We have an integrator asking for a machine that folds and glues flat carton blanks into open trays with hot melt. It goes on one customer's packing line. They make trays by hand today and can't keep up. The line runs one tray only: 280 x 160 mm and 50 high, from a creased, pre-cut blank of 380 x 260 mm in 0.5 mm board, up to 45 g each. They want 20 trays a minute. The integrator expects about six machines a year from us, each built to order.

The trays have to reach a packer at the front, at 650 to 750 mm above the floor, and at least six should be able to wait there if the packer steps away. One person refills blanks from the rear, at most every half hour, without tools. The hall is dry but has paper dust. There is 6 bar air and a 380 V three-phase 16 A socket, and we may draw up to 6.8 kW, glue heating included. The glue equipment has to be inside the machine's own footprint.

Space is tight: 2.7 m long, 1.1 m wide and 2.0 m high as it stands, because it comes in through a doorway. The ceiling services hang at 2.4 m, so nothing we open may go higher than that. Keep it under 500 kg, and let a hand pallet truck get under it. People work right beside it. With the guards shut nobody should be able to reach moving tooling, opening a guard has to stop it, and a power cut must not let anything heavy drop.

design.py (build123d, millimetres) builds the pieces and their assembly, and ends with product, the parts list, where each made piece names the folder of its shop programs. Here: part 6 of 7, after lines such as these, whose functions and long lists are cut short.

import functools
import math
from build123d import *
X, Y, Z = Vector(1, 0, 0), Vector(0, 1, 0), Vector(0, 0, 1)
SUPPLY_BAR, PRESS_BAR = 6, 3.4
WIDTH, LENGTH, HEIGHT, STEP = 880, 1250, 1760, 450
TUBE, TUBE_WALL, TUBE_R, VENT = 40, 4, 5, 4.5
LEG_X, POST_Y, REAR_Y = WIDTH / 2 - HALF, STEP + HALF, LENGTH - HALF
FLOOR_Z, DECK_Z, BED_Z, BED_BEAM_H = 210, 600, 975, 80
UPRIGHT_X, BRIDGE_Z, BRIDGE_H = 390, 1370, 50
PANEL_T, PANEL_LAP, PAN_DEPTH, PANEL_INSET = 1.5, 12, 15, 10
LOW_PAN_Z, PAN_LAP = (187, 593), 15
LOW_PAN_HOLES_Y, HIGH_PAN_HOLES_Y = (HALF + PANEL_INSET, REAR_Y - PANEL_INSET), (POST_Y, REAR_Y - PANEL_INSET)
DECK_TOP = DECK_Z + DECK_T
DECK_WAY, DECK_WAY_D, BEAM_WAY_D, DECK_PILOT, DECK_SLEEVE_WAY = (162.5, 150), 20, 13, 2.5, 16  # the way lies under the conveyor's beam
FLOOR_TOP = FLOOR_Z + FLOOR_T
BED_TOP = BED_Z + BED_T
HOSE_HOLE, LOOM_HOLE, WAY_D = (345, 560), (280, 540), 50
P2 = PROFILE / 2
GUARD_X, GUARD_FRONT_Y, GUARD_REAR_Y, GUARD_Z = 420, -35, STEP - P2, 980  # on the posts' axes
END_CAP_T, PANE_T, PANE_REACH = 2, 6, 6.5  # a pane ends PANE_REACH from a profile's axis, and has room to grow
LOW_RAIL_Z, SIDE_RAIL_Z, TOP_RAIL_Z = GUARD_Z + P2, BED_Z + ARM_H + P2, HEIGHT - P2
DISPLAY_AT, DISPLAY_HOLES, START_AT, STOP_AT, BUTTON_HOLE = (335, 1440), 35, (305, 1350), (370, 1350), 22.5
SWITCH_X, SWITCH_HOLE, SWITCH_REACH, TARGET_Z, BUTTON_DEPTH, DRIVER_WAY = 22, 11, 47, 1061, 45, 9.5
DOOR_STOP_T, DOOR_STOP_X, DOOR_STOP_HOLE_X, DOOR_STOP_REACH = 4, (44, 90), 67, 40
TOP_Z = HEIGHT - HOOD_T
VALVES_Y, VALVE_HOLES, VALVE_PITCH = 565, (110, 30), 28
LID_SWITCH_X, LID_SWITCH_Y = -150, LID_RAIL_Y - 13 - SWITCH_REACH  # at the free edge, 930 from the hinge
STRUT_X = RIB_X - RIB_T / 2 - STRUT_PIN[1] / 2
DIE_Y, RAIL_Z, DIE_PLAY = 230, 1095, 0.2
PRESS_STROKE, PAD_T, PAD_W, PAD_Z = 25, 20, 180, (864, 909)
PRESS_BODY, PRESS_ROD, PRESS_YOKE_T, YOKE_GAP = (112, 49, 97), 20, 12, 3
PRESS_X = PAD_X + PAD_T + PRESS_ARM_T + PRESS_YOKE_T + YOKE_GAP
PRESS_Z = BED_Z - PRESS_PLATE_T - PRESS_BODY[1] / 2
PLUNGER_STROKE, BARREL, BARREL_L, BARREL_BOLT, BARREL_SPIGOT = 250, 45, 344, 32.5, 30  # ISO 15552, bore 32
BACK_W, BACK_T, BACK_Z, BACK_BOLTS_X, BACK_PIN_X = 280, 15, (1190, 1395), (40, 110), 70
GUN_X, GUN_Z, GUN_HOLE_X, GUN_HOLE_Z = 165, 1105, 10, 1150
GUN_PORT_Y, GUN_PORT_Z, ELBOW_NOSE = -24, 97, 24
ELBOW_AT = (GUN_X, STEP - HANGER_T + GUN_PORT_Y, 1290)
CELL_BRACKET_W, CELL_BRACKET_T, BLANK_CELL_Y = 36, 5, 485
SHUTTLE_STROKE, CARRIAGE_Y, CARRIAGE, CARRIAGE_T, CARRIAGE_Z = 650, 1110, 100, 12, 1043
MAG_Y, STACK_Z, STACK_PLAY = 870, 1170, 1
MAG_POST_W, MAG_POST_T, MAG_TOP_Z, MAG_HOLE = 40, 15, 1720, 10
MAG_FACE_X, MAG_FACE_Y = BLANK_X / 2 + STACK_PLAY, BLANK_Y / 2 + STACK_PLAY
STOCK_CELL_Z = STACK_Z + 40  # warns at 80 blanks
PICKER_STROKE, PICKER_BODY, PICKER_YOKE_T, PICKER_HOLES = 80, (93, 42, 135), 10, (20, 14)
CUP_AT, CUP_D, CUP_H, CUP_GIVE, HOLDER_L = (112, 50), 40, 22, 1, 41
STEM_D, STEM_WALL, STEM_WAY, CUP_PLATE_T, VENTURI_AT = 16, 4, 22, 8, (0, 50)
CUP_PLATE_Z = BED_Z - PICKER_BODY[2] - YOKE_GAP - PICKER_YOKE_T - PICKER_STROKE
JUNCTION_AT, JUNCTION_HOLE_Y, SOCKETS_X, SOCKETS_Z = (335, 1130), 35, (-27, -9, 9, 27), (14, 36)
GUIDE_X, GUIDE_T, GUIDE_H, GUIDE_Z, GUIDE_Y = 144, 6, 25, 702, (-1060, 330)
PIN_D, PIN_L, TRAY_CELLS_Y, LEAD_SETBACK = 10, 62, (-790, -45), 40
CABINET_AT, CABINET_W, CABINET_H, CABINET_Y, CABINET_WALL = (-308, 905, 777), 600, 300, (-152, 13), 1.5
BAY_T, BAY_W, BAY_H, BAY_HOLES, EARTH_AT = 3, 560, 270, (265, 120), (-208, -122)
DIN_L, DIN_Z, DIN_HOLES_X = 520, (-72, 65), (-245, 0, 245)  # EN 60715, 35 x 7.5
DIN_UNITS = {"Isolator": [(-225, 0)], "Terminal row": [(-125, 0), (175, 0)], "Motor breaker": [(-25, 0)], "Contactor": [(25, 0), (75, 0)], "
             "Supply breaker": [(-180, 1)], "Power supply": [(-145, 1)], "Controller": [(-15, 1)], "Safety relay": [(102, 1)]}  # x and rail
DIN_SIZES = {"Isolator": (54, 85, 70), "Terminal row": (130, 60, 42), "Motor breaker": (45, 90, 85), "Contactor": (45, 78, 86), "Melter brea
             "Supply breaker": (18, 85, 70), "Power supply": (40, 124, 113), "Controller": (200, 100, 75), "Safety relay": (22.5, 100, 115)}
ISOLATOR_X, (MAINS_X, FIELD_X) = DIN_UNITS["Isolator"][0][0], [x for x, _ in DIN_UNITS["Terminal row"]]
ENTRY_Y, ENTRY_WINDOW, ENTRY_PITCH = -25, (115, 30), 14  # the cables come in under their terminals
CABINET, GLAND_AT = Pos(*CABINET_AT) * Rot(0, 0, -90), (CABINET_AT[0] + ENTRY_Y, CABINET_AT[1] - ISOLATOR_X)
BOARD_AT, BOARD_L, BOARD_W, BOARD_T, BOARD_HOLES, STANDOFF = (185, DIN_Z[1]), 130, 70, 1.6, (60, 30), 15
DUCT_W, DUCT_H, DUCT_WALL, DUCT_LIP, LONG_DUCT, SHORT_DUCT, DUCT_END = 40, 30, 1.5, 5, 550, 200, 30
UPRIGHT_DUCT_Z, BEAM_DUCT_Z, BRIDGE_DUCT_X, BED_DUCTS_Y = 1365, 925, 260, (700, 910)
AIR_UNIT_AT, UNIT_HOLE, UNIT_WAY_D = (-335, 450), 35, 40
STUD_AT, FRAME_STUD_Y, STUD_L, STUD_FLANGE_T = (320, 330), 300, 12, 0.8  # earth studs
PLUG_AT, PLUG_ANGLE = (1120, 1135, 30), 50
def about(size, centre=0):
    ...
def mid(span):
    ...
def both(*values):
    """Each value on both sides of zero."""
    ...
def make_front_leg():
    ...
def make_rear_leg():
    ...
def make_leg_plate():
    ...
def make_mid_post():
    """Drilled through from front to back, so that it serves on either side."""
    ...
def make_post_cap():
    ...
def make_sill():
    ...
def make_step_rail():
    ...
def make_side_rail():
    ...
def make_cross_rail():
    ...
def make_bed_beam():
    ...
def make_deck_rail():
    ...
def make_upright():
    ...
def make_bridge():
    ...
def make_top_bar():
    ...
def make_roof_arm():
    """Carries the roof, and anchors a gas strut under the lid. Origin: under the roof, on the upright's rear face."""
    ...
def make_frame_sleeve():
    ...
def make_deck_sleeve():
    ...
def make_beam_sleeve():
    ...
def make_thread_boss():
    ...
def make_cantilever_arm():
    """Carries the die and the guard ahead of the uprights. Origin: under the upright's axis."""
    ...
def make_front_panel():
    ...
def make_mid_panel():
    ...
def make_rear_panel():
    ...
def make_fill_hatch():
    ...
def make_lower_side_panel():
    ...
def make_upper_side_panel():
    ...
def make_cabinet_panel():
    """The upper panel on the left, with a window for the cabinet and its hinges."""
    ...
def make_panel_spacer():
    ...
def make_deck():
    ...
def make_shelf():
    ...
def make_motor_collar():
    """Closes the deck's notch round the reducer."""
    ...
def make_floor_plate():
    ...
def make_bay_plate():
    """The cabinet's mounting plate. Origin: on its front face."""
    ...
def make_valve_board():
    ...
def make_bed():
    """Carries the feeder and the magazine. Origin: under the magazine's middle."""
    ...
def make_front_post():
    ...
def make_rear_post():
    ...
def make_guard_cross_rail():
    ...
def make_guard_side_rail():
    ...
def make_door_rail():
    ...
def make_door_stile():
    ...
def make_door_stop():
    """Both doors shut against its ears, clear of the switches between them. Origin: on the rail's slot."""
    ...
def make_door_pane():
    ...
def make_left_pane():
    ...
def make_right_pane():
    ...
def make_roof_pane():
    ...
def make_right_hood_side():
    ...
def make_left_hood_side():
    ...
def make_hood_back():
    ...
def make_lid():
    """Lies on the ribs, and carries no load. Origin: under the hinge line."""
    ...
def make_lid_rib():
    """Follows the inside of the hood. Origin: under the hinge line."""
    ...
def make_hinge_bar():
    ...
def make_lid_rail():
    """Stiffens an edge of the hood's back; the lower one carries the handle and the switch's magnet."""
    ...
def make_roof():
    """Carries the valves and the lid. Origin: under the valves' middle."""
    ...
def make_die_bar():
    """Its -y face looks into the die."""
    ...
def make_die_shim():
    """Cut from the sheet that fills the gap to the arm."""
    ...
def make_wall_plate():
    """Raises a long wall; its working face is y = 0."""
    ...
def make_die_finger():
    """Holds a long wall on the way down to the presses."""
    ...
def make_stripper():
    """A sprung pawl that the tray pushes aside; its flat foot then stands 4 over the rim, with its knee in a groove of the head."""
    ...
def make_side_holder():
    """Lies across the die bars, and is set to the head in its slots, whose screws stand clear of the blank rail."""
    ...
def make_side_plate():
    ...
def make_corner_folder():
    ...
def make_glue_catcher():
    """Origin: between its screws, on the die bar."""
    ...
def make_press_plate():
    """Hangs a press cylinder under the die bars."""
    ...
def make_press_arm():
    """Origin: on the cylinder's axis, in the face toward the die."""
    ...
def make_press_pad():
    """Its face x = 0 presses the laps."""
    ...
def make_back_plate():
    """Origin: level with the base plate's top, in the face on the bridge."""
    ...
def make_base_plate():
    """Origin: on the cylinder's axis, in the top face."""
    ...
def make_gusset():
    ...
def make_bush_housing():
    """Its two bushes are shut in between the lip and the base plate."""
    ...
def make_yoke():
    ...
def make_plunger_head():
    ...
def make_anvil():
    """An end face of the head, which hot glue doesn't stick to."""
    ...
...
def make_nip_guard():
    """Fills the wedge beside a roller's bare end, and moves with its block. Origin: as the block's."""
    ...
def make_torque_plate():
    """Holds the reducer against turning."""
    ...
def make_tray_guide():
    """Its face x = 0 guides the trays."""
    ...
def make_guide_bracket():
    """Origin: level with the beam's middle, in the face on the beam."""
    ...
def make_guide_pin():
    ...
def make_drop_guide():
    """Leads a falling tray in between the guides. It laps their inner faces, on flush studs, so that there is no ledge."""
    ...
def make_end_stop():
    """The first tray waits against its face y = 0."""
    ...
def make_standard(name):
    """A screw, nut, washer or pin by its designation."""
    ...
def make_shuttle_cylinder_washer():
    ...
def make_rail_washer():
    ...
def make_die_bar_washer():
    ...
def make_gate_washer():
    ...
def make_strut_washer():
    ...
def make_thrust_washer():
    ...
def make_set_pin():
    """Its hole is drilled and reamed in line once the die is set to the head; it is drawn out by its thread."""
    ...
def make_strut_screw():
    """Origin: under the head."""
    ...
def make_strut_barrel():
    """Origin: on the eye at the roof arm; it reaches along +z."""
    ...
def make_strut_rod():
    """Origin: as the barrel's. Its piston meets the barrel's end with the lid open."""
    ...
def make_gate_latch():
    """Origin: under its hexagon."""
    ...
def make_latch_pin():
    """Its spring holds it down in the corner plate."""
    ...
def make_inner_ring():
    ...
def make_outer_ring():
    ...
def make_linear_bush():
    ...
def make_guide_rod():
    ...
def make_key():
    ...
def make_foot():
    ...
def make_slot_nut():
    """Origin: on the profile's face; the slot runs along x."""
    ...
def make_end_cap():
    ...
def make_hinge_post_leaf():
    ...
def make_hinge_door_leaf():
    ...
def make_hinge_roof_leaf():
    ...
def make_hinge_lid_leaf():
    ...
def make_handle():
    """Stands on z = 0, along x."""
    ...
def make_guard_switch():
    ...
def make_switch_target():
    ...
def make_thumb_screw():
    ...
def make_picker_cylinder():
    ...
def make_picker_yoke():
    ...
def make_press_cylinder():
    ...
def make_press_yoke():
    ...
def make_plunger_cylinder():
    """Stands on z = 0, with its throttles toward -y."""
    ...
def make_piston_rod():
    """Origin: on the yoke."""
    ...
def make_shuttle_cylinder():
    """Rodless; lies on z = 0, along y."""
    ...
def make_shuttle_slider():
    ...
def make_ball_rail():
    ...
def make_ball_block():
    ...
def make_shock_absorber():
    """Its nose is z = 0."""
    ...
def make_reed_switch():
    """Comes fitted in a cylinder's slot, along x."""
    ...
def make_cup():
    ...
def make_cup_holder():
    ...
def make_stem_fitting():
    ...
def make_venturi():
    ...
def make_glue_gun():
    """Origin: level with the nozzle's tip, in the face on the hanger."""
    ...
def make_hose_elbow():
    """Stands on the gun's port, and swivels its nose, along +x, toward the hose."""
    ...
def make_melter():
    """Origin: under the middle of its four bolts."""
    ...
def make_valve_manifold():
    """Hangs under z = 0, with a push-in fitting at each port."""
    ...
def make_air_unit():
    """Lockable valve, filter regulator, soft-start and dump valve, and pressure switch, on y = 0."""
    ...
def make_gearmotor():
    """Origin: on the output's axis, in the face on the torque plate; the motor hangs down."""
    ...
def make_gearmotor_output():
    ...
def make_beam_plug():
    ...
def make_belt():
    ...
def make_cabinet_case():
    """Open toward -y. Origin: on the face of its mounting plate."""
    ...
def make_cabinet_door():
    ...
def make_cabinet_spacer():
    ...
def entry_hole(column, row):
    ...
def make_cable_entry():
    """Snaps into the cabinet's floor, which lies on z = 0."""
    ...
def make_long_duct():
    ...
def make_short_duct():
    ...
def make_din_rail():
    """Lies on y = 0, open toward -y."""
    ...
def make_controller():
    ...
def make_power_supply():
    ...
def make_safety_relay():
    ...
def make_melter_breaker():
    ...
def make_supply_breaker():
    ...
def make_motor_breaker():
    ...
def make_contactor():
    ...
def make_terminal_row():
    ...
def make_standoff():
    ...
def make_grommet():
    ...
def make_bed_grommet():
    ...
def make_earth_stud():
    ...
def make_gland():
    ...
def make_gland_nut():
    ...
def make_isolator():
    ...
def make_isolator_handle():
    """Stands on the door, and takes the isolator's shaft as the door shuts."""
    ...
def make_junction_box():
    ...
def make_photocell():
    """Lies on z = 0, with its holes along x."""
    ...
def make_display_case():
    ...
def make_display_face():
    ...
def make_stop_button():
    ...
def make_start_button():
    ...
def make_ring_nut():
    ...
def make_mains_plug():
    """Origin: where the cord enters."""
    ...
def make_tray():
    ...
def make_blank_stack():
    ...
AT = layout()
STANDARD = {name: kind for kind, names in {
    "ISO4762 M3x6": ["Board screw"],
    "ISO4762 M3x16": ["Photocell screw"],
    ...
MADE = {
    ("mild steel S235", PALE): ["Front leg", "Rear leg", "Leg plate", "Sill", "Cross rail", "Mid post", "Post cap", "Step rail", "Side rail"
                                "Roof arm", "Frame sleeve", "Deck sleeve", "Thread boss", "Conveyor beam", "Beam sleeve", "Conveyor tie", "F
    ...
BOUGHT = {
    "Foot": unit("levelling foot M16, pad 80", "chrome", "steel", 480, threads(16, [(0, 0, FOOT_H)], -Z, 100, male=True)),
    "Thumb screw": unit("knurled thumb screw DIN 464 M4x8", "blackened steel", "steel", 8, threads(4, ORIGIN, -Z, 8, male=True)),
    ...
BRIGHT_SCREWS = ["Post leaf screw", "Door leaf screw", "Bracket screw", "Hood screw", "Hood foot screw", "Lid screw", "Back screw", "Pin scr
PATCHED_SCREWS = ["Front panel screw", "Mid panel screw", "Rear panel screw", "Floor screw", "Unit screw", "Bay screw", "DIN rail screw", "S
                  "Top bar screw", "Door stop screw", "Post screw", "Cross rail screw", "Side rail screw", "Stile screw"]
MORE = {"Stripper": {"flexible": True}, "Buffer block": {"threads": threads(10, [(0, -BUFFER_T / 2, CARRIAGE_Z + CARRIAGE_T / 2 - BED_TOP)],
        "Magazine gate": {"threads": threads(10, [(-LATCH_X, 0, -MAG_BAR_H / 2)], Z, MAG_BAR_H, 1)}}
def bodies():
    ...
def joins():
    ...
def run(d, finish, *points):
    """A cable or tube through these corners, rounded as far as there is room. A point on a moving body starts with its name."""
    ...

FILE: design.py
def cables():
    """Cables, air tubes and glue hoses."""
    black, grey, blue = "black rubber", "grey plastic", "#1f78d0 plastic"
    rear, valves_front, valves_under, valves_end = LENGTH + PANEL_T, VALVES_Y - 65, TOP_Z - 72, -VALVE_HOLES[0] - 25
    duct_y, duct_foot, below, floor, board_y = STEP + TUBE + DUCT_H / 2, 1060, 555, FLOOR_TOP + 4, -STANDOFF - 7

    def bay(x, y, z):
        return tuple((CABINET * Pos(x, y, z)).position)

    def top(name, dx=0, k=0, side=1):
        """A terminal on a unit in the cabinet, as (x, z)."""
        x, row = DIN_UNITS[name][k]
        return (x + dx, DIN_Z[row] + side * DIN_SIZES[name][1] / 2)

    def foot(name, dx=0, k=0):
        return top(name, dx, k, -1)

    def bridge(d, a, b, y, z, finish=grey):
        """A wire in the cabinet, from one terminal to another by way of the height z."""
        return run(d, finish, bay(a[0], y, a[1]), bay(a[0], y, z), bay(b[0], y, z), bay(b[0], y, b[1]))

    def inlet(row, hole, z):
        """From the height z up through a cable entry to a row of terminals: 0 for the mains, 1 for 24 V."""
        dx, dy = entry_hole(*hole)
        x, level = foot("Terminal row", dx, row)
        end = bay(x, ENTRY_Y + dy, level)
        return [(*end[:2], z), end]

    def lane(hole):
        """Each cable keeps its place in the ducts."""
        across, deep = entry_hole(*hole)
        return across / 4.5, deep

    def down_cabinet(hole):
        """Down the duct on the cabinet's back, and in from below."""
        across, deep = lane(hole)
        x, y, _ = bay(FIELD_X + across, CABINET_Y[1] + DUCT_H / 2 + deep, 0)
        return [(x, y, BEAM_DUCT_Z + across), (x, y, below + 20), *inlet(1, hole, below + 20)]

    def to_cabinet(side, dx, dy, z, hole):
        """From the height z through a loom hole of the bed; those on the right cross in the duct behind the bed's beam."""
        across, deep = lane(hole)
        x, y, level = side * LOOM_HOLE[0] + dx, LOOM_HOLE[1] + dy, BEAM_DUCT_Z + across
        crossing = [(200, duct_y + deep, level), (-230, duct_y + deep, level), (deep - LOOM_HOLE[0], 600, level)] if side > 0 else []
        return [(x, y, z), (x, y, level), *crossing, *down_cabinet(hole)]

    def to_box(column, row, y=BED_DUCTS_Y[0] - 50):
        """Into the bed's duct at y, and on to a socket of the junction box."""
        x, z, plug = JUNCTION_AT[0] + SOCKETS_X[column], BED_TOP + SOCKETS_Z[row], JUNCTION_AT[1] - 77
        u, v = JUNCTION_AT[0] + 0.45 * SOCKETS_X[column], BED_TOP + 12 + 10 * row
        return [(u, y - 35, 1040), (u, y, v), (u, plug - 41, v), (x, plug - 17, z), (x, plug, z)]

    def over_bridge(k):
        """Along the bridge's duct, and down the right upright's."""
        z, x = BRIDGE_Z + 6 * (k - 1), UPRIGHT_X + 5 * (k - 1)
        return [(140, duct_y, z), (320, duct_y, z), (360, duct_y + 35, z), (x, duct_y + 12, z - 50), (x, duct_y + 12, duct_foot), (x, 595, 1045)]

    def from_valve(valve, dy, x, deep):
        """From under a valve across to an upright's duct, and down it."""
        y, z = duct_y + deep, valves_under - 23 + deep
        return [(VALVE_PITCH * valve, VALVES_Y + dy, valves_under), (VALVE_PITCH * valve, VALVES_Y + dy, z), (x, y, z), (x, y, duct_foot + deep)]

    def to_press(side, port, dy):
        x, port_y, deep = side * (345 + 8 * port), DIE_Y + both(20)[port], 4 - 8 * port
        return run(6, blue, *from_valve(-2, dy, side * (UPRIGHT_X + 13), deep), (x, duct_y + deep, duct_foot + deep), (x, port_y, duct_foot + deep),
                   (x, port_y, PRESS_Z), (side * (PRESS_X + PRESS_BODY[2] + 14), port_y, PRESS_Z))

    def from_press(side):
        x = side * (PRESS_X + 25 + PRESS_STROKE)
        return [(x, DIE_Y, PRESS_Z - PRESS_BODY[1] / 2 - 1), (x, DIE_Y, 902), (side * 325, 295, 902), (side * 325, 295, 1050), (side * 315, 440, 1050)]

    def from_picker(z, hole):
        return run(3, black, (-22, MAG_Y, z), (-60, MAG_Y, z), (-100, MAG_Y, 965), (-250, MAG_Y, 965), *down_cabinet(hole))

    def from_tray_cell(k, hole):
        """Inside the conveyor's beam, and under the deck."""
        x, y, z, way = DECK_WAY[0], TRAY_CELLS_Y[k], DECK_TOP + 18 + 4 * k, DECK_WAY[0] + 3.5 * (k - 0.5)
        return run(3, black, (GUIDE_X + GUIDE_T + 6, y + 16.5, GUIDE_Z), (x, y + LEAD_SETBACK, GUIDE_Z), (x, y + LEAD_SETBACK, z), (way, DECK_WAY[1], z), (way, DECK_WAY[1], below),
                   (way, STEP + 50, below), (-280, STEP + 50, below), (-280, 640, below), *inlet(1, hole, below))

    def earth_wire(column, *points):
        """From the mains terminals down to the floor plate, and along it."""
        down = inlet(0, (column, 1), floor)
        return run(4, "#a8c020 plastic", *reversed(down), (-280, 850 - 6 * column, floor), *points)

    # Rails and what they feed:
    # 380 V, 16 A, with neutral and earth: plug - cord - isolator - breakers, all in the cabinet; neutral and earth go to the mains terminals.
    #   Melter breaker (13 A) - terminals - melter, 5.5 kW, which also heats the hoses and guns through the hoses' own leads.
    #   Motor breaker (0.4 A) - Contactor-1 - Contactor-2 - belt motor, 90 W.
    #   Supply breaker (2 A) - power supply.
    #   Earth: a wire each to the bay plate, the frame and the four lower panels; the melter, guns and motor by a core of their cables.
    # 24 V, 5 A: power supply - controller - safety relay, display, sensors; through the relay's contacts - valve board (1 A fuse).
    #   Valve board, 8 x 1 W: picker, shuttle, plunger down and up, presses, vacuum, two guns; one multicore to the manifold.
    #   Controller inputs: 8 reed switches, vacuum switch, pressure switch, the relay's state and the melter's ready contact.
    #   Safety relay inputs: stop button, the switches of both doors, lid and hatch, and the green button as its monitored reset, in series with both
    #   contactors' mirror contacts. Its contacts feed Contactor-1, the valve board, the soft-start and dump valve, and the melter's pump enable.
    #   Nothing moves after a stop until the relay is reset and the cycle is started on the display; the controller then pulls in Contactor-2, fed from the relay.
    # Air, 6 bar: air unit - manifold - cylinders, guns and venturi; the sandwich regulator gives the presses 3.4 bar.
    #   Without power the plunger's 5/3 valve vents both pilots, and the check valves shut both sides of its piston.
    plug_way, stud_x, stud_z = X.rotate(Axis.Z, PLUG_ANGLE), *STUD_AT
    pan_x, pan_y, pan_z = WIDTH / 2 + PAN_DEPTH - PANEL_T - STUD_L, mid(LOW_PAN_HOLES_Y), mid(LOW_PAN_Z)
    (breaker_x, breaker_z), (mains_x, mains_z), (earth_x, earth_z) = top("Melter breaker"), top("Terminal row", entry_hole(2, 0)[0]), foot("Terminal row", -56)
    melter, (motor_x, motor_z), (motor_dx, motor_dy) = inlet(0, (2, 0), 480), foot("Contactor", 0, 1), entry_hole(7, 0)
    motor_y = ENTRY_Y + motor_dy
    mains = [
        run(13, black, PLUG_AT, tuple(Vector(PLUG_AT) - plug_way * 80), (945, 925, 7), (746, 755, 7), (543, 765, 7), (*GLAND_AT, 7), bay(ISOLATOR_X, ENTRY_Y, foot("Isolator")[1])),
        run(6, grey, bay(ISOLATOR_X, -45, top("Isolator")[1]), bay(ISOLATOR_X, -45, foot("Melter breaker")[1])), bridge(4, foot("Melter breaker", 14), foot("Supply breaker"), -45, 6),
        bridge(4, top("Isolator", 15), top("Motor breaker"), -20, -10), bridge(5, top("Isolator"), top("Terminal row", -56), -32, -8),
        run(5, grey, bay(breaker_x, -35, breaker_z), bay(breaker_x, -35, 130), bay(breaker_x, -100, 130), bay(breaker_x, -100, 0), bay(mains_x, -30, -18), bay(mains_x, -30, mains_z)),
        bridge(4, top("Supply breaker"), top("Power supply"), -35, 142),
        bridge(4, foot("Motor breaker"), foot("Contactor", -10), -45, -135), bridge(4, top("Contactor", 10), top("Contactor", -10, 1), -20, -16),
        run(9, black, (-230, melter[0][1], 480), *melter),
        run(7, black, (-300, 360, 497), (-300, 360, 465), (-380, 430, 465), (-380, 640, below - 20), (-380, 920, below - 20), inlet(0, (7, 0), below - 20)[0],
            bay(MAINS_X + motor_dx, motor_y, -123), bay(motor_x, motor_y, -138), bay(motor_x, motor_y, motor_z)),
        run(4, "#a8c020 plastic", bay(earth_x, -30, earth_z), bay(earth_x, -30, EARTH_AT[1]), bay(EARTH_AT[0], -30, EARTH_AT[1]), bay(EARTH_AT[0], -2.2, EARTH_AT[1])),
        earth_wire(1, (stud_x, 844, floor), (stud_x, 1130, floor), (stud_x, 1190, stud_z), (stud_x, LENGTH - STUD_L, stud_z)),
        earth_wire(2, (370, 838, floor), (390, pan_y, pan_z), (pan_x, pan_y, pan_z)),
        earth_wire(3, (340, 832, floor), (370, FRAME_STUD_Y + 60, floor), (LEG_X - 30, FRAME_STUD_Y, 280), (LEG_X, FRAME_STUD_Y, 260), (LEG_X, FRAME_STUD_Y, FLOOR_Z + STUD_L)),
        earth_wire(4, (stud_x, 826, floor), (stud_x, 120, floor), (stud_x, 60, stud_z), (stud_x, STUD_L, stud_z)),
        earth_wire(5, (-390, pan_y, pan_z), (-pan_x, pan_y, pan_z)),
    ]
    board_x, (board_foot, board_top) = BOARD_AT[0], about(BOARD_W, BOARD_AT[1])
    control = [
        bridge(4, foot("Power supply"), foot("Controller", -90), -48, -12), bridge(4, top("Controller", 88), top("Safety relay"), -48, 132),
        bridge(5, foot("Controller", 92), top("Terminal row", -55, 1), -30, -8), bridge(5, foot("Safety relay", 4), top("Terminal row", -30, 1), -16, -20),
        bridge(3, foot("Safety relay", -4), top("Contactor", -12), -52, -14), bridge(3, foot("Controller", 80), top("Contactor", 14, 1), -42, -6),
        bridge(4, top("Safety relay", 4), (board_x - 48, board_top), board_y, 130), bridge(5, top("Controller", 70), (board_x, board_top), board_y, 140),
        bridge(5, (board_x, board_foot), top("Terminal row", 50, 1), board_y, -8),
        run(8, grey, (valves_end, VALVES_Y - 20, TOP_Z - 15), (-220, VALVES_Y - 20, TOP_Z - 15), (-UPRIGHT_X + 10, duct_y - 7, 1655), (-UPRIGHT_X + 10, duct_y - 7, duct_foot),
            *to_cabinet(-1, 0, -14, 1020, (7, 0))),
        run(4, grey, (AIR_UNIT_AT[0], rear, AIR_UNIT_AT[1] + 10), (AIR_UNIT_AT[0], 1200, AIR_UNIT_AT[1] + 10), (-390, 1150, below + 20), (-390, 830, below + 20), *inlet(1, (0, 0), below + 20)),
        run(4, grey, (-150, 915, 520), (-150, 860, 520), (-270, 790, below), *inlet(1, (0, 1), below)),  # the melter's ready contact and pump enable
    ]
    button_x, switch_y, cell_x = GUARD_X + PANE_T / 2 - BUTTON_DEPTH, GUARD_FRONT_Y + P2 + DOOR_STOP_T + 13, MAG_FACE_X + MAG_POST_T + 11
    venturi_y, venturi_z = MAG_Y + VENTURI_AT[1], CUP_PLATE_Z - CUP_PLATE_T - 11
    signals = [
        run(8, grey, *reversed(to_box(1, 0)), *to_cabinet(1, 8, 12, 1040, (6, 1))),
        run(5, grey, (GUARD_X + PANE_T / 2, *DISPLAY_AT), (385, *DISPLAY_AT), (385, 425, 1420), (385, 425, 1075), (280, 440, 1075), *to_cabinet(1, 0, -18, 1075, (5, 0))),
        run(5, grey, (button_x, *STOP_AT), (340, *STOP_AT), (372, 425, 1280), (372, 425, 1090), (290, 440, 1090), *to_cabinet(1, 10, -14, 1090, (4, 1))),
        run(4, grey, (button_x, *START_AT), (340, *START_AT), (360, 420, 1270), (360, 420, 1100), (297, 440, 1100), *to_cabinet(1, 17, -6, 1100, (3, 0))),
        run(4, grey, (-SWITCH_X, switch_y, 1025), (-SWITCH_X, 25, 1025), (SWITCH_X - 8, 25, 1025), (SWITCH_X - 8, switch_y, 1025)),
        run(4, grey, (SWITCH_X + 8, switch_y, 1025), (SWITCH_X + 8, 20, 1025), (130, -15, LOW_RAIL_Z), (370, -15, LOW_RAIL_Z), (404, 30, 1045), (404, 420, 1045), (270, 440, 1045),
            *to_cabinet(1, -10, -14, 1045, (2, 1))),
        run(4, grey, (LID_SWITCH_X, LID_SWITCH_Y - 10, BED_TOP + 6), (LID_SWITCH_X, 1110, BED_TOP + 6), (-290, 1110, BED_TOP + 6), (-290, 620, BED_TOP + 6), *to_cabinet(-1, 0, 16, 1015, (6, 0))),
        run(4, grey, (-10, REAR_Y, BED_Z - TUBE - 7), (-280, REAR_Y, BED_Z - TUBE - 7), *down_cabinet((1, 0))),
        run(3, black, (cell_x, MAG_Y, STOCK_CELL_Z), (245, MAG_Y, STOCK_CELL_Z), (245, MAG_Y, 1040), *to_box(3, 1, MAG_Y + 35)),
        run(3, black, (0, BLANK_CELL_Y, BACK_Z[0] + 11), (0, BLANK_CELL_Y, 1225), (0, STEP + 5, 1260), (0, STEP + 5, 1315), (0, duct_y, 1335), *over_bridge(0), *to_box(3, 0)),
        run(3, black, (BARREL / 2, DIE_Y, 1547), (38, DIE_Y, 1547), (38, 400, 1425), (38, duct_y, 1425), *over_bridge(2), *to_box(2, 1)),
        run(3, black, (BARREL / 2, DIE_Y, 1297), (36, DIE_Y, 1297), (36, 290, 1410), (36, duct_y, 1410), *over_bridge(1), *to_box(2, 0)),
        run(3, black, (43.5, 460, 1017), (130, 460, 1017), (130, 620, 992), (270, 620, 992), *to_box(0, 0, 665)),
        run(3, black, (43.5, 1110, 1017), (130, 1110, 1017), (160, 925, 992), (270, 925, 992), *to_box(0, 1, 960)),
        run(3, black, *from_press(1), *to_box(1, 1)), run(3, black, *from_press(-1), *to_cabinet(-1, 14, -8, 1050, (7, 1))),
        from_picker(865, (1, 1)), from_picker(945, (2, 0)), from_tray_cell(0, (5, 1)), from_tray_cell(1, (4, 0)),
        run(3, black, ("picker", -16, venturi_y - 12, venturi_z), ("picker", -16, 780, venturi_z), (-200, 700, 690), (-250, 730, below), *inlet(1, (3, 1), below)),  # the vacuum switch
    ]
    air = [
        run(10, blue, (AIR_UNIT_AT[0], rear, AIR_UNIT_AT[1] - 10), (AIR_UNIT_AT[0], 1190, AIR_UNIT_AT[1] - 10), (-392, 1120, below), (-392, 640, below), (-292, 545, 610), (-292, 545, 1020),
            (-UPRIGHT_X, duct_y, duct_foot), (-UPRIGHT_X, duct_y, 1655), (-220, VALVES_Y + 20, TOP_Z - 15), (valves_end, VALVES_Y + 20, TOP_Z - 15)),
        run(6, blue, (6, valves_front, 1702), (6, 440, 1702), (0, 194.5, 1702), (0, 194.5, 1600)),
        run(6, blue, (-6, valves_front, 1702), (-6, 460, 1702), (-20, 400, 1702), (-20, 190, 1702), (-20, 185, 1560), (-42, 180, 1410), (0, 194.5, 1325), (0, 194.5, 1284)),
        # The guns' two tubes end on hot metal, and are PTFE; the others are polyurethane
        *[run(6, blue, (side * VALVE_PITCH, valves_front, 1702), (side * VALVE_PITCH, 440, 1702), (side * GUN_X, 380, 1400), (side * GUN_X, 380, GUN_Z + 92)) for side in (1, -1)],
        run(6, blue, *from_valve(2, -10, UPRIGHT_X - 10, -4), (265, 540, 1020), (265, 540, 950), (265, MAG_Y, 950), (37, MAG_Y, 953)),
        run(6, blue, *from_valve(2, 10, UPRIGHT_X - 10, 4), (272, 553, 1020), (272, 553, 852), (272, MAG_Y, 852), (37, MAG_Y, 852)),
        run(6, blue, *from_valve(3, -10, UPRIGHT_X + 2, -4), (320, 503, 1000), (105, 503, 1000), (105, 373, 1009), (56.5, 373, 1009)),
        run(6, blue, *from_valve(3, 10, UPRIGHT_X + 2, 4), (380, 588, 1028), (235, 588, 1009), (235, 1197, 1009), (56.5, 1197, 1009)),
        to_press(1, 0, 30), to_press(1, 1, 10), to_press(-1, 0, -10), to_press(-1, 1, -30),
        run(6, blue, *from_valve(-3, 0, -UPRIGHT_X + 10, 4), (-268, 550, 1020), (-268, 550, 820), (-200, 600, 768), ("picker", 0, 780, venturi_z), ("picker", 0, venturi_y - 12, venturi_z)),
        *[run(4, blue, *[("picker", *p) for p in ((x, MAG_Y + y, 723), (x, MAG_Y + y, 695), (x / 16, venturi_y + y / 8, 695), (x / 16, venturi_y + y / 8, 717))])
          for x in both(CUP_AT[0]) for y in both(CUP_AT[1])],
    ]
    hoses = [run(24, black, (side * 120, 890, FLOOR_TOP + 110), (side * 120, 770, FLOOR_TOP + 110), (side * HOSE_HOLE[0], HOSE_HOLE[1], 480), (side * HOSE_HOLE[0], HOSE_HOLE[1], ELBOW_AT[2]),
                 tuple((elbow * Pos(ELBOW_NOSE, 0, ELBOW_AT[2] - GUN_Z - GUN_PORT_Z)).position)) for side, elbow in zip((1, -1), AT["Hose elbow"])]
    return mains + control + signals + air + hoses


def many(piece, name):
    return [place * piece for place in AT[name]]


if __name__ == "__main__":
    assembly = Compound(children=[
        *many(make_front_leg(), "Front leg"),  # Front leg
        *many(make_rear_leg(), "Rear leg"),  # Rear leg
        *many(make_leg_plate(), "Leg plate"),  # Leg plate
        *many(make_foot(), "Foot"),  # Foot
        *many(make_standard(STANDARD["Foot nut"]), "Foot nut"),  # Foot nut
        *many(make_sill(), "Sill"),  # Sill
        *many(make_cross_rail(), "Cross rail"),  # Cross rail
        *many(make_mid_post(), "Mid post"),  # Mid post
        *many(make_post_cap(), "Post cap"),  # Post cap
        *many(make_step_rail(), "Step rail"),  # Step rail
        *many(make_side_rail(), "Side rail"),  # Side rail
        *many(make_deck_rail(), "Deck rail"),  # Deck rail
        AT["Bed beam"][0] * make_bed_beam(),  # Bed beam-1
        *many(make_upright(), "Upright"),  # Upright
        AT["Bridge"][0] * make_bridge(),  # Bridge-1
        AT["Top bar"][0] * make_top_bar(),  # Top bar-1
        *many(make_roof_arm(), "Roof arm"),  # Roof arm
        *many(make_frame_sleeve(), "Frame sleeve"),  # Frame sleeve
        *many(make_deck_sleeve(), "Deck sleeve"),  # Deck sleeve
        *many(make_thread_boss(), "Thread boss"),  # Thread boss
        *many(make_cantilever_arm(), "Cantilever arm"),  # Cantilever arm
        *many(make_standard(STANDARD["Arm screw"]), "Arm screw"),  # Arm screw
        AT["Front panel"][0] * make_front_panel(),  # Front panel-1
        *many(make_standard(STANDARD["Front panel screw"]), "Front panel screw"),  # Front panel screw
        AT["Mid panel"][0] * make_mid_panel(),  # Mid panel-1
        *many(make_standard(STANDARD["Mid panel screw"]), "Mid panel screw"),  # Mid panel screw
        AT["Rear panel"][0] * make_rear_panel(),  # Rear panel-1
        *many(make_standard(STANDARD["Rear panel screw"]), "Rear panel screw"),  # Rear panel screw
        AT["Fill hatch"][0] * make_fill_hatch(),  # Fill hatch-1
        *many(make_thumb_screw(), "Thumb screw"),  # Thumb screw
        *many(make_panel_spacer(), "Panel spacer"),  # Panel spacer
        *many(make_standard(STANDARD["Side panel screw"]), "Side panel screw"),  # Side panel screw
        *many(make_lower_side_panel(), "Lower side panel"),  # Lower side panel
        AT["Upper side panel"][0] * make_upper_side_panel(),  # Upper side panel-1
        AT["Cabinet panel"][0] * make_cabinet_panel(),  # Cabinet panel-1
        AT["Deck"][0] * make_deck(),  # Deck-1
        *many(make_standard(STANDARD["Deck screw"]), "Deck screw"),  # Deck screw
        AT["Shelf"][0] * make_shelf(),  # Shelf-1
        AT["Motor collar"][0] * make_motor_collar(),  # Motor collar-1
        *many(make_standard(STANDARD["Shelf screw"]), "Shelf screw"),  # Shelf screw
        AT["Floor plate"][0] * make_floor_plate(),  # Floor plate-1
        *many(make_standard(STANDARD["Floor screw"]), "Floor screw"),  # Floor screw
        *many(make_gland(), "Gland"),  # Gland
        *many(make_gland_nut(), "Gland nut"),  # Gland nut
        AT["Mains plug"][0] * make_mains_plug(),  # Mains plug-1
        AT["Melter"][0] * make_melter(),  # Melter-1
        *many(make_standard(STANDARD["Melter screw"]), "Melter screw"),  # Melter screw
        AT["Bed"][0] * make_bed(),  # Bed-1
        *many(make_standard(STANDARD["Bed screw"]), "Bed screw"),  # Bed screw
        *many(make_bed_grommet(), "Bed grommet"),  # Bed grommet
        *many(make_earth_stud(), "Earth stud"),  # Earth stud
        *many(make_standard(STANDARD["Earth nut"]), "Earth nut"),  # Earth nut
        AT["Air unit"][0] * make_air_unit(),  # Air unit-1
        *many(make_standard(STANDARD["Unit screw"]), "Unit screw"),  # Unit screw
        AT["Junction box"][0] * make_junction_box(),  # Junction box-1
        *many(make_standard(STANDARD["Junction screw"]), "Junction screw"),  # Junction screw
        *many(make_long_duct(), "Long duct"),  # Long duct
        *many(make_short_duct(), "Short duct"),  # Short duct
        *many(make_standard(STANDARD["Long duct screw"]), "Long duct screw"),  # Long duct screw
        *many(make_standard(STANDARD["Short duct screw"]), "Short duct screw"),  # Short duct screw
        AT["Cabinet case"][0] * make_cabinet_case(),  # Cabinet case-1
        AT["Cabinet door"][0] * make_cabinet_door(),  # Cabinet door-1
        AT["Bay plate"][0] * make_bay_plate(),  # Bay plate-1
        *many(make_standard(STANDARD["Cabinet pin"]), "Cabinet pin"),  # Cabinet pin
        *many(make_cabinet_spacer(), "Cabinet spacer"),  # Cabinet spacer
        *many(make_standard(STANDARD["Cabinet screw"]), "Cabinet screw"),  # Cabinet screw
        *many(make_cable_entry(), "Cable entry"),  # Cable entry
        AT["Isolator handle"][0] * make_isolator_handle(),  # Isolator handle-1
        AT["Handle nut"][0] * make_ring_nut(),  # Handle nut-1
        *many(make_standard(STANDARD["Bay screw"]), "Bay screw"),  # Bay screw
        *many(make_din_rail(), "DIN rail"),  # DIN rail
        *many(make_standard(STANDARD["DIN rail screw"]), "DIN rail screw"),  # DIN rail screw
        AT["Earth screw"][0] * make_standard(STANDARD["Earth screw"]),  # Earth screw-1
        AT["Isolator"][0] * make_isolator(),  # Isolator-1
        *many(make_terminal_row(), "Terminal row"),  # Terminal row
        AT["Motor breaker"][0] * make_motor_breaker(),  # Motor breaker-1
        *many(make_contactor(), "Contactor"),  # Contactor
        AT["Melter breaker"][0] * make_melter_breaker(),  # Melter breaker-1
        AT["Supply breaker"][0] * make_supply_breaker(),  # Supply breaker-1
        AT["Power supply"][0] * make_power_supply(),  # Power supply-1
        AT["Controller"][0] * make_controller(),  # Controller-1
        AT["Safety relay"][0] * make_safety_relay(),  # Safety relay-1
        AT["Valve board"][0] * make_valve_board(),  # Valve board-1
        *many(make_standoff(), "Standoff"),  # Standoff
        *many(make_standard(STANDARD["Board screw"]), "Board screw"),  # Board screw
        *many(make_conveyor_beam(), "Conveyor beam"),  # Conveyor beam
        *many(make_beam_sleeve(), "Beam sleeve"),  # Beam sleeve
        *many(make_beam_plug(), "Beam plug"),  # Beam plug
        *many(make_grommet(), "Grommet"),  # Grommet
        *many(make_conveyor_tie(), "Conveyor tie"),  # Conveyor tie
        *many(make_foot_lug(), "Foot lug"),  # Foot lug
        *many(make_standard(STANDARD["Conveyor screw"]), "Conveyor screw"),  # Conveyor screw
        *many(make_standard(STANDARD["Conveyor nut"]), "Conveyor nut"),  # Conveyor nut
        *many(make_jack_lug(), "Jack lug"),  # Jack lug
        *many(make_standard(STANDARD["Jack screw"]), "Jack screw"),  # Jack screw
        *many(make_standard(STANDARD["Jack nut"]), "Jack nut"),  # Jack nut
        AT["Slider bed"][0] * make_slider_bed(),  # Slider bed-1
        *many(make_standard(STANDARD["Slider screw"]), "Slider screw"),  # Slider screw
        AT["Idler roller"][0] * make_idler_roller(),  # Idler roller-1
        AT["Drive roller"][0] * make_drive_roller(),  # Drive roller-1
        *many(make_end_block(), "End block"),  # End block
        AT["Drive block"][0] * make_drive_block(),  # Drive block-1
        *many(make_inner_ring(), "Inner ring"),  # Inner ring
        *many(make_outer_ring(), "Outer ring"),  # Outer ring
        *many(make_nip_guard(), "Nip guard"),  # Nip guard
        *many(make_standard(STANDARD["Nip guard screw"]), "Nip guard screw"),  # Nip guard screw
        *many(make_standard(STANDARD["Block screw"]), "Block screw"),  # Block screw
        *many(make_standard(STANDARD["Block nut"]), "Block nut"),  # Block nut
        AT["Key"][0] * make_key(),  # Key-1
        AT["Torque plate"][0] * make_torque_plate(),  # Torque plate-1
        AT["Gearmotor"][0] * make_gearmotor(),  # Gearmotor-1
        AT["Gearmotor output"][0] * make_gearmotor_output(),  # Gearmotor output-1
        *many(make_standard(STANDARD["Reducer screw"]), "Reducer screw"),  # Reducer screw
        *many(make_standard(STANDARD["Torque screw"]), "Torque screw"),  # Torque screw
        AT["Belt"][0] * make_belt(),  # Belt-1
        *many(make_tray_guide(), "Tray guide"),  # Tray guide
        *many(make_guide_bracket(), "Guide bracket"),  # Guide bracket
        *many(make_standard(STANDARD["Bracket screw"]), "Bracket screw"),  # Bracket screw
        *many(make_guide_pin(), "Guide pin"),  # Guide pin
        *many(make_standard(STANDARD["Pin screw"]), "Pin screw"),  # Pin screw
        *many(make_standard(STANDARD["Set screw"]), "Set screw"),  # Set screw
        *many(make_drop_guide(), "Drop guide"),  # Drop guide
        *many(make_standard(STANDARD["Drop guide stud"]), "Drop guide stud"),  # Drop guide stud
        *many(make_standard(STANDARD["Drop guide nut"]), "Drop guide nut"),  # Drop guide nut
        AT["End stop"][0] * make_end_stop(),  # End stop-1
        *many(make_standard(STANDARD["End stop screw"]), "End stop screw"),  # End stop screw
        *many(make_tray(), "Tray"),  # Tray
        *many(make_die_bar(), "Die bar"),  # Die bar
        *many(make_die_shim(), "Die shim"),  # Die shim
        *many(make_die_bar_washer(), "Die bar washer"),  # Die bar washer
        *many(make_standard(STANDARD["Die bar screw"]), "Die bar screw"),  # Die bar screw
        *many(make_wall_plate(), "Wall plate"),  # Wall plate
        *many(make_die_finger(), "Die finger"),  # Die finger
        *many(make_standard(STANDARD["Wall screw"]), "Wall screw"),  # Wall screw
        *many(make_stripper(), "Stripper"),  # Stripper
        *many(make_standard(STANDARD["Stripper screw"]), "Stripper screw"),  # Stripper screw
        *many(make_side_holder(), "Side holder"),  # Side holder
        *many(make_standard(STANDARD["Holder washer"]), "Holder washer"),  # Holder washer
        *many(make_standard(STANDARD["Holder screw"]), "Holder screw"),  # Holder screw
        *many(make_side_plate(), "Side plate"),  # Side plate
        *many(make_standard(STANDARD["Side plate screw"]), "Side plate screw"),  # Side plate screw
        *many(make_corner_folder(), "Corner folder"),  # Corner folder
        *many(make_standard(STANDARD["Folder screw"]), "Folder screw"),  # Folder screw
        *many(make_glue_catcher(), "Glue catcher"),  # Glue catcher
        *many(make_standard(STANDARD["Catcher screw"]), "Catcher screw"),  # Catcher screw
        *many(make_press_plate(), "Press plate"),  # Press plate
        *many(make_standard(STANDARD["Press plate screw"]), "Press plate screw"),  # Press plate screw
        *many(make_standard(STANDARD["Press cylinder screw"]), "Press cylinder screw"),  # Press cylinder screw
        *many(make_press_cylinder(), "Press cylinder"),  # Press cylinder
        *many(make_press_yoke(), "Press yoke"),  # Press yoke
        *many(make_press_arm(), "Press arm"),  # Press arm
        *many(make_standard(STANDARD["Press arm screw"]), "Press arm screw"),  # Press arm screw
        *many(make_press_pad(), "Press pad"),  # Press pad
        *many(make_standard(STANDARD["Pad screw"]), "Pad screw"),  # Pad screw
        AT["Back plate"][0] * make_back_plate(),  # Back plate-1
        *many(make_standard(STANDARD["Bridge screw"]), "Bridge screw"),  # Bridge screw
        *many(make_set_pin(), "Set pin"),  # Set pin
        AT["Base plate"][0] * make_base_plate(),  # Base plate-1
        AT["Plunger cylinder"][0] * make_plunger_cylinder(),  # Plunger cylinder-1
        *many(make_standard(STANDARD["Base screw"]), "Base screw"),  # Base screw
        *many(make_standard(STANDARD["Barrel screw"]), "Barrel screw"),  # Barrel screw
        *many(make_gusset(), "Gusset"),  # Gusset
        *many(make_standard(STANDARD["Gusset back screw"]), "Gusset back screw"),  # Gusset back screw
        *many(make_standard(STANDARD["Gusset foot screw"]), "Gusset foot screw"),  # Gusset foot screw
        *many(make_bush_housing(), "Bush housing"),  # Bush housing
        *many(make_linear_bush(), "Linear bush"),  # Linear bush
        *many(make_standard(STANDARD["Housing screw"]), "Housing screw"),  # Housing screw
        AT["Yoke"][0] * make_yoke(),  # Yoke-1
        AT["Piston rod"][0] * make_piston_rod(),  # Piston rod-1
        AT["Rod nut"][0] * make_standard(STANDARD["Rod nut"]),  # Rod nut-1
        *many(make_guide_rod(), "Guide rod"),  # Guide rod
        *many(make_standard(STANDARD["Guide rod screw"]), "Guide rod screw"),  # Guide rod screw
        AT["Plunger head"][0] * make_plunger_head(),  # Plunger head-1
        *many(make_standard(STANDARD["Dowel"]), "Dowel"),  # Dowel
        *many(make_standard(STANDARD["Head screw"]), "Head screw"),  # Head screw
        *many(make_anvil(), "Anvil"),  # Anvil
        *many(make_standard(STANDARD["Anvil screw"]), "Anvil screw"),  # Anvil screw
        AT["Gun bar"][0] * make_gun_bar(),  # Gun bar-1
        *many(make_standard(STANDARD["Gun bar screw"]), "Gun bar screw"),  # Gun bar screw
        *many(make_gun_hanger(), "Gun hanger"),  # Gun hanger
        *many(make_standard(STANDARD["Hanger screw"]), "Hanger screw"),  # Hanger screw
        *many(make_glue_gun(), "Glue gun"),  # Glue gun
        *many(make_standard(STANDARD["Gun screw"]), "Gun screw"),  # Gun screw
        *many(make_hose_elbow(), "Hose elbow"),  # Hose elbow
        AT["Cell bracket"][0] * make_cell_bracket(),  # Cell bracket-1
        *many(make_standard(STANDARD["Cell bracket screw"]), "Cell bracket screw"),  # Cell bracket screw
        *many(make_rail_post(), "Rail post"),  # Rail post
        *many(make_standard(STANDARD["Rail post screw"]), "Rail post screw"),  # Rail post screw
        *many(make_rail_spacer(), "Rail spacer"),  # Rail spacer
        *many(make_blank_rail(), "Blank rail"),  # Blank rail
        *many(make_edge_guide(), "Edge guide"),  # Edge guide
        *many(make_hold_down(), "Hold down"),  # Hold down
        *many(make_rail_washer(), "Rail washer"),  # Rail washer
        *many(make_standard(STANDARD["Rail screw"]), "Rail screw"),  # Rail screw
        *many(make_standard(STANDARD["Long rail screw"]), "Long rail screw"),  # Long rail screw
        *many(make_blank_stop(), "Blank stop"),  # Blank stop
        *many(make_standard(STANDARD["Stop washer"]), "Stop washer"),  # Stop washer
        *many(make_standard(STANDARD["Stop screw"]), "Stop screw"),  # Stop screw
        *many(make_slide_bar(), "Slide bar"),  # Slide bar
        *many(make_standard(STANDARD["Slide bar screw"]), "Slide bar screw"),  # Slide bar screw
        AT["Riser"][0] * make_riser(),  # Riser-1
        *many(make_standard(STANDARD["Riser screw"]), "Riser screw"),  # Riser screw
        AT["Ball rail"][0] * make_ball_rail(),  # Ball rail-1
        *many(make_standard(STANDARD["Ball rail screw"]), "Ball rail screw"),  # Ball rail screw
        AT["Ball block"][0] * make_ball_block(),  # Ball block-1
        AT["Shuttle cylinder"][0] * make_shuttle_cylinder(),  # Shuttle cylinder-1
        AT["Shuttle slider"][0] * make_shuttle_slider(),  # Shuttle slider-1
        *many(make_shuttle_cylinder_washer(), "Shuttle cylinder washer"),  # Shuttle cylinder washer
        *many(make_standard(STANDARD["Shuttle cylinder screw"]), "Shuttle cylinder screw"),  # Shuttle cylinder screw
        AT["Carriage"][0] * make_carriage(),  # Carriage-1
        *many(make_standard(STANDARD["Ball block screw"]), "Ball block screw"),  # Ball block screw
        *many(make_standard(STANDARD["Coupling screw"]), "Coupling screw"),  # Coupling screw
        *many(make_pusher(), "Pusher"),  # Pusher
        *many(make_standard(STANDARD["Pusher screw"]), "Pusher screw"),  # Pusher screw
        *many(make_buffer_block(), "Buffer block"),  # Buffer block
        *many(make_standard(STANDARD["Buffer screw"]), "Buffer screw"),  # Buffer screw
        *many(make_shock_absorber(), "Shock absorber"),  # Shock absorber
        *many(make_standard(STANDARD["Absorber nut"]), "Absorber nut"),  # Absorber nut
        *many(make_pillar(), "Pillar"),  # Pillar
        *many(make_gate_pillar(), "Gate pillar"),  # Gate pillar
        *many(make_standard(STANDARD["Pillar foot screw"]), "Pillar foot screw"),  # Pillar foot screw
        AT["Magazine cross bar"][0] * make_magazine_cross_bar(),  # Magazine cross bar-1
        *many(make_standard(STANDARD["Pillar top screw"]), "Pillar top screw"),  # Pillar top screw
        *many(make_magazine_side_bar(), "Magazine side bar"),  # Magazine side bar
        *many(make_standard(STANDARD["Side bar screw"]), "Side bar screw"),  # Side bar screw
        *many(make_corner_plate(), "Corner plate"),  # Corner plate
        *many(make_standard(STANDARD["Corner screw"]), "Corner screw"),  # Corner screw

        AT["Corner pillar screw"][0] * make_standard(STANDARD["Corner pillar screw"]),  # Corner pillar screw-1
        AT["Gate bush"][0] * make_gate_bush(),  # Gate bush-1
        AT["Thrust washer"][0] * make_thrust_washer(),  # Thrust washer-1
        AT["Gate washer"][0] * make_gate_washer(),  # Gate washer-1
        AT["Gate screw"][0] * make_standard(STANDARD["Gate screw"]),  # Gate screw-1
        AT["Magazine gate"][0] * make_magazine_gate(),  # Magazine gate-1
        AT["Gate latch"][0] * make_gate_latch(),  # Gate latch-1
        AT["Latch pin"][0] * make_latch_pin(),  # Latch pin-1
        AT["Gate post"][0] * make_gate_post(),  # Gate post-1
        *many(make_standard(STANDARD["Gate post screw"]), "Gate post screw"),  # Gate post screw
        *many(make_sill_post(), "Sill post"),  # Sill post
        *many(make_standard(STANDARD["Sill post screw"]), "Sill post screw"),  # Sill post screw
        AT["Magazine sill"][0] * make_magazine_sill(),  # Magazine sill-1
        *many(make_standard(STANDARD["Sill screw"]), "Sill screw"),  # Sill screw
        *many(make_magazine_post(), "Magazine post"),  # Magazine post
        *many(make_standard(STANDARD["Magazine post screw"]), "Magazine post screw"),  # Magazine post screw
        *many(make_stack_lip(), "Stack lip"),  # Stack lip
        *many(make_standard(STANDARD["Lip washer"]), "Lip washer"),  # Lip washer
        *many(make_standard(STANDARD["Lip screw"]), "Lip screw"),  # Lip screw
        AT["Blank stack"][0] * make_blank_stack(),  # Blank stack-1
        AT["Picker cylinder"][0] * make_picker_cylinder(),  # Picker cylinder-1
        AT["Picker yoke"][0] * make_picker_yoke(),  # Picker yoke-1
        *many(make_standard(STANDARD["Picker screw"]), "Picker screw"),  # Picker screw
        AT["Cup plate"][0] * make_cup_plate(),  # Cup plate-1
        *many(make_standard(STANDARD["Cup plate screw"]), "Cup plate screw"),  # Cup plate screw
        *many(make_cup_stem(), "Cup stem"),  # Cup stem
        *many(make_stem_fitting(), "Stem fitting"),  # Stem fitting
        *many(make_cup_holder(), "Cup holder"),  # Cup holder
        *many(make_cup(), "Cup"),  # Cup
        AT["Venturi"][0] * make_venturi(),  # Venturi-1
        *many(make_standard(STANDARD["Venturi screw"]), "Venturi screw"),  # Venturi screw
        *many(make_photocell(), "Photocell"),  # Photocell
        *many(make_standard(STANDARD["Photocell screw"]), "Photocell screw"),  # Photocell screw
        *many(make_reed_switch(), "Plunger reed switch"),  # Plunger reed switch
        *many(make_reed_switch(), "Shuttle reed switch"),  # Shuttle reed switch
        *many(make_reed_switch(), "Picker reed switch"),  # Picker reed switch
        *many(make_reed_switch(), "Press reed switch"),  # Press reed switch
        *many(make_front_post(), "Front post"),  # Front post
        *many(make_rear_post(), "Rear post"),  # Rear post
        *many(make_standard(STANDARD["Post screw"]), "Post screw"),  # Post screw
        *many(make_guard_cross_rail(), "Guard cross rail"),  # Guard cross rail
        *many(make_standard(STANDARD["Cross rail screw"]), "Cross rail screw"),  # Cross rail screw
        *many(make_guard_side_rail(), "Guard side rail"),  # Guard side rail
        *many(make_standard(STANDARD["Side rail screw"]), "Side rail screw"),  # Side rail screw
        AT["Right pane"][0] * make_right_pane(),  # Right pane-1
        AT["Left pane"][0] * make_left_pane(),  # Left pane-1
        AT["Roof pane"][0] * make_roof_pane(),  # Roof pane-1
        *many(make_standard(STANDARD["Top bar screw"]), "Top bar screw"),  # Top bar screw
        *many(make_door_pane(), "Door pane"),  # Door pane
        *many(make_door_rail(), "Door rail"),  # Door rail
        *many(make_door_stile(), "Door stile"),  # Door stile
        *many(make_standard(STANDARD["Stile screw"]), "Stile screw"),  # Stile screw
        *many(make_end_cap(), "End cap"),  # End cap
        *many(make_hinge_post_leaf(), "Hinge post leaf"),  # Hinge post leaf
        *many(make_hinge_door_leaf(), "Hinge door leaf"),  # Hinge door leaf
        *many(make_standard(STANDARD["Post leaf screw"]), "Post leaf screw"),  # Post leaf screw
        *many(make_standard(STANDARD["Door leaf screw"]), "Door leaf screw"),  # Door leaf screw
        *many(make_handle(), "Handle"),  # Handle
        *many(make_standard(STANDARD["Handle screw"]), "Handle screw"),  # Handle screw
        *many(make_standard(STANDARD["Lid handle screw"]), "Lid handle screw"),  # Lid handle screw
        AT["Door stop"][0] * make_door_stop(),  # Door stop-1
        *many(make_standard(STANDARD["Door stop screw"]), "Door stop screw"),  # Door stop screw
        *many(make_guard_switch(), "Guard switch"),  # Guard switch
        *many(make_switch_target(), "Switch target"),  # Switch target
        *many(make_standard(STANDARD["Switch screw"]), "Switch screw"),  # Switch screw
        *many(make_standard(STANDARD["Target screw"]), "Target screw"),  # Target screw
        *many(make_standard(STANDARD["Lid switch screw"]), "Lid switch screw"),  # Lid switch screw
        *many(make_standard(STANDARD["Hatch switch screw"]), "Hatch switch screw"),  # Hatch switch screw
        *many(make_standard(STANDARD["Hatch screw"]), "Hatch screw"),  # Hatch screw
        *many(make_standard(STANDARD["Hatch nut"]), "Hatch nut"),  # Hatch nut
        *many(make_slot_nut(), "Post slot nut"),  # Post slot nut
        *many(make_slot_nut(), "Stile slot nut"),  # Stile slot nut
        *many(make_slot_nut(), "Handle slot nut"),  # Handle slot nut
        *many(make_slot_nut(), "Target slot nut"),  # Target slot nut
        *many(make_slot_nut(), "Stop slot nut"),  # Stop slot nut
        *many(make_slot_nut(), "Rail slot nut"),  # Rail slot nut
        AT["Display case"][0] * make_display_case(),  # Display case-1
        AT["Start button"][0] * make_start_button(),  # Start button-1
        AT["Stop button"][0] * make_stop_button(),  # Stop button-1
        AT["Display face"][0] * make_display_face(),  # Display face-1
        *many(make_standard(STANDARD["Display screw"]), "Display screw"),  # Display screw
        *many(make_ring_nut(), "Ring nut"),  # Ring nut
        AT["Right hood side"][0] * make_right_hood_side(),  # Right hood side-1
        AT["Left hood side"][0] * make_left_hood_side(),  # Left hood side-1
        *many(make_standard(STANDARD["Hood foot washer"]), "Hood foot washer"),  # Hood foot washer
        *many(make_standard(STANDARD["Hood foot screw"]), "Hood foot screw"),  # Hood foot screw
        *many(make_standard(STANDARD["Hood screw"]), "Hood screw"),  # Hood screw
        *many(make_standard(STANDARD["Hood washer"]), "Hood washer"),  # Hood washer
        *many(make_standard(STANDARD["Hood nut"]), "Hood nut"),  # Hood nut
        AT["Roof"][0] * make_roof(),  # Roof-1
        AT["Valve manifold"][0] * make_valve_manifold(),  # Valve manifold-1
        *many(make_standard(STANDARD["Roof screw"]), "Roof screw"),  # Roof screw
        *many(make_standard(STANDARD["Roof arm screw"]), "Roof arm screw"),  # Roof arm screw
        *many(make_standard(STANDARD["Valve screw"]), "Valve screw"),  # Valve screw
        AT["Lid"][0] * make_lid(),  # Lid-1
        AT["Hood back"][0] * make_hood_back(),  # Hood back-1
        *many(make_lid_rib(), "Lid rib"),  # Lid rib
        AT["Hinge bar"][0] * make_hinge_bar(),  # Hinge bar-1
        *many(make_lid_rail(), "Lid rail"),  # Lid rail
        *many(make_standard(STANDARD["Rib screw"]), "Rib screw"),  # Rib screw
        *many(make_standard(STANDARD["Lid washer"]), "Lid washer"),  # Lid washer
        *many(make_standard(STANDARD["Back washer"]), "Back washer"),  # Back washer
        *many(make_standard(STANDARD["Lid screw"]), "Lid screw"),  # Lid screw
        *many(make_standard(STANDARD["Back screw"]), "Back screw"),  # Back screw
        *many(make_hinge_roof_leaf(), "Hinge roof leaf"),  # Hinge roof leaf
        *many(make_hinge_lid_leaf(), "Hinge lid leaf"),  # Hinge lid leaf
        *many(make_standard(STANDARD["Roof leaf screw"]), "Roof leaf screw"),  # Roof leaf screw
        *many(make_standard(STANDARD["Lid leaf screw"]), "Lid leaf screw"),  # Lid leaf screw
        *many(make_strut_barrel(), "Strut barrel"),  # Strut barrel
        *many(make_strut_rod(), "Strut rod"),  # Strut rod
        *many(make_strut_washer(), "Strut washer"),  # Strut washer
        *many(make_strut_screw(), "Anchor screw"),  # Anchor screw
        *many(make_strut_screw(), "Strut screw"),  # Strut screw
    ])

    def slide(name, point, way, stroke):
        return {"name": name, "type": "slide", "on": "frame", "moves": name, "at": point, "axis": way, "range": [0, stroke]}

    def hinge(name, moves, point, way, **more):
        return {"name": name, "type": "hinge", "on": "frame", "moves": moves, "at": point, "axis": way, **more}

    def air_force(bore, rod=0, bar=SUPPLY_BAR):
        return round(0.1 * bar * math.pi / 4 * (bore**2 - rod**2))

    # joint, fixed and moving part, stroke, force, mm a second
    CYLINDERS = [
        ("picker", "Picker cylinder-1", "Picker yoke-1", PICKER_STROKE, air_force(25, 12), 400),
        ("shuttle", "Shuttle cylinder-1", "Shuttle slider-1", SHUTTLE_STROKE, air_force(25), 1300),
        ("plunger", "Plunger cylinder-1", "Piston rod-1", PLUNGER_STROKE, air_force(32), 850),
        ("right press", "Press cylinder-1", "Press yoke-1", PRESS_STROKE, air_force(32, bar=PRESS_BAR), 300),
        ("left press", "Press cylinder-2", "Press yoke-2", PRESS_STROKE, air_force(32, bar=PRESS_BAR), 300),
    ]
    STRUTS = [("right", STRUT_X), ("left", -STRUT_X)]
    product = {
        "name": "Hot-melt carton tray former",
        "yearly": 6,
        "pieces": {
            **{name: {"folder": name.lower().replace(" ", "_"), "material": material, "finish": finish, **MORE.get(name, {})}
               for (material, finish), names in MADE.items() for name in names},
            **{name: {"bought": kind + (" with thread lock patch" if name in PATCHED_SCREWS else ""), **({"finish": "zinc steel"} if name in BRIGHT_SCREWS else {})} for name, kind in STANDARD.items()},
            **BOUGHT,
        },
        "bodies": bodies(),
        "joins": joins(),
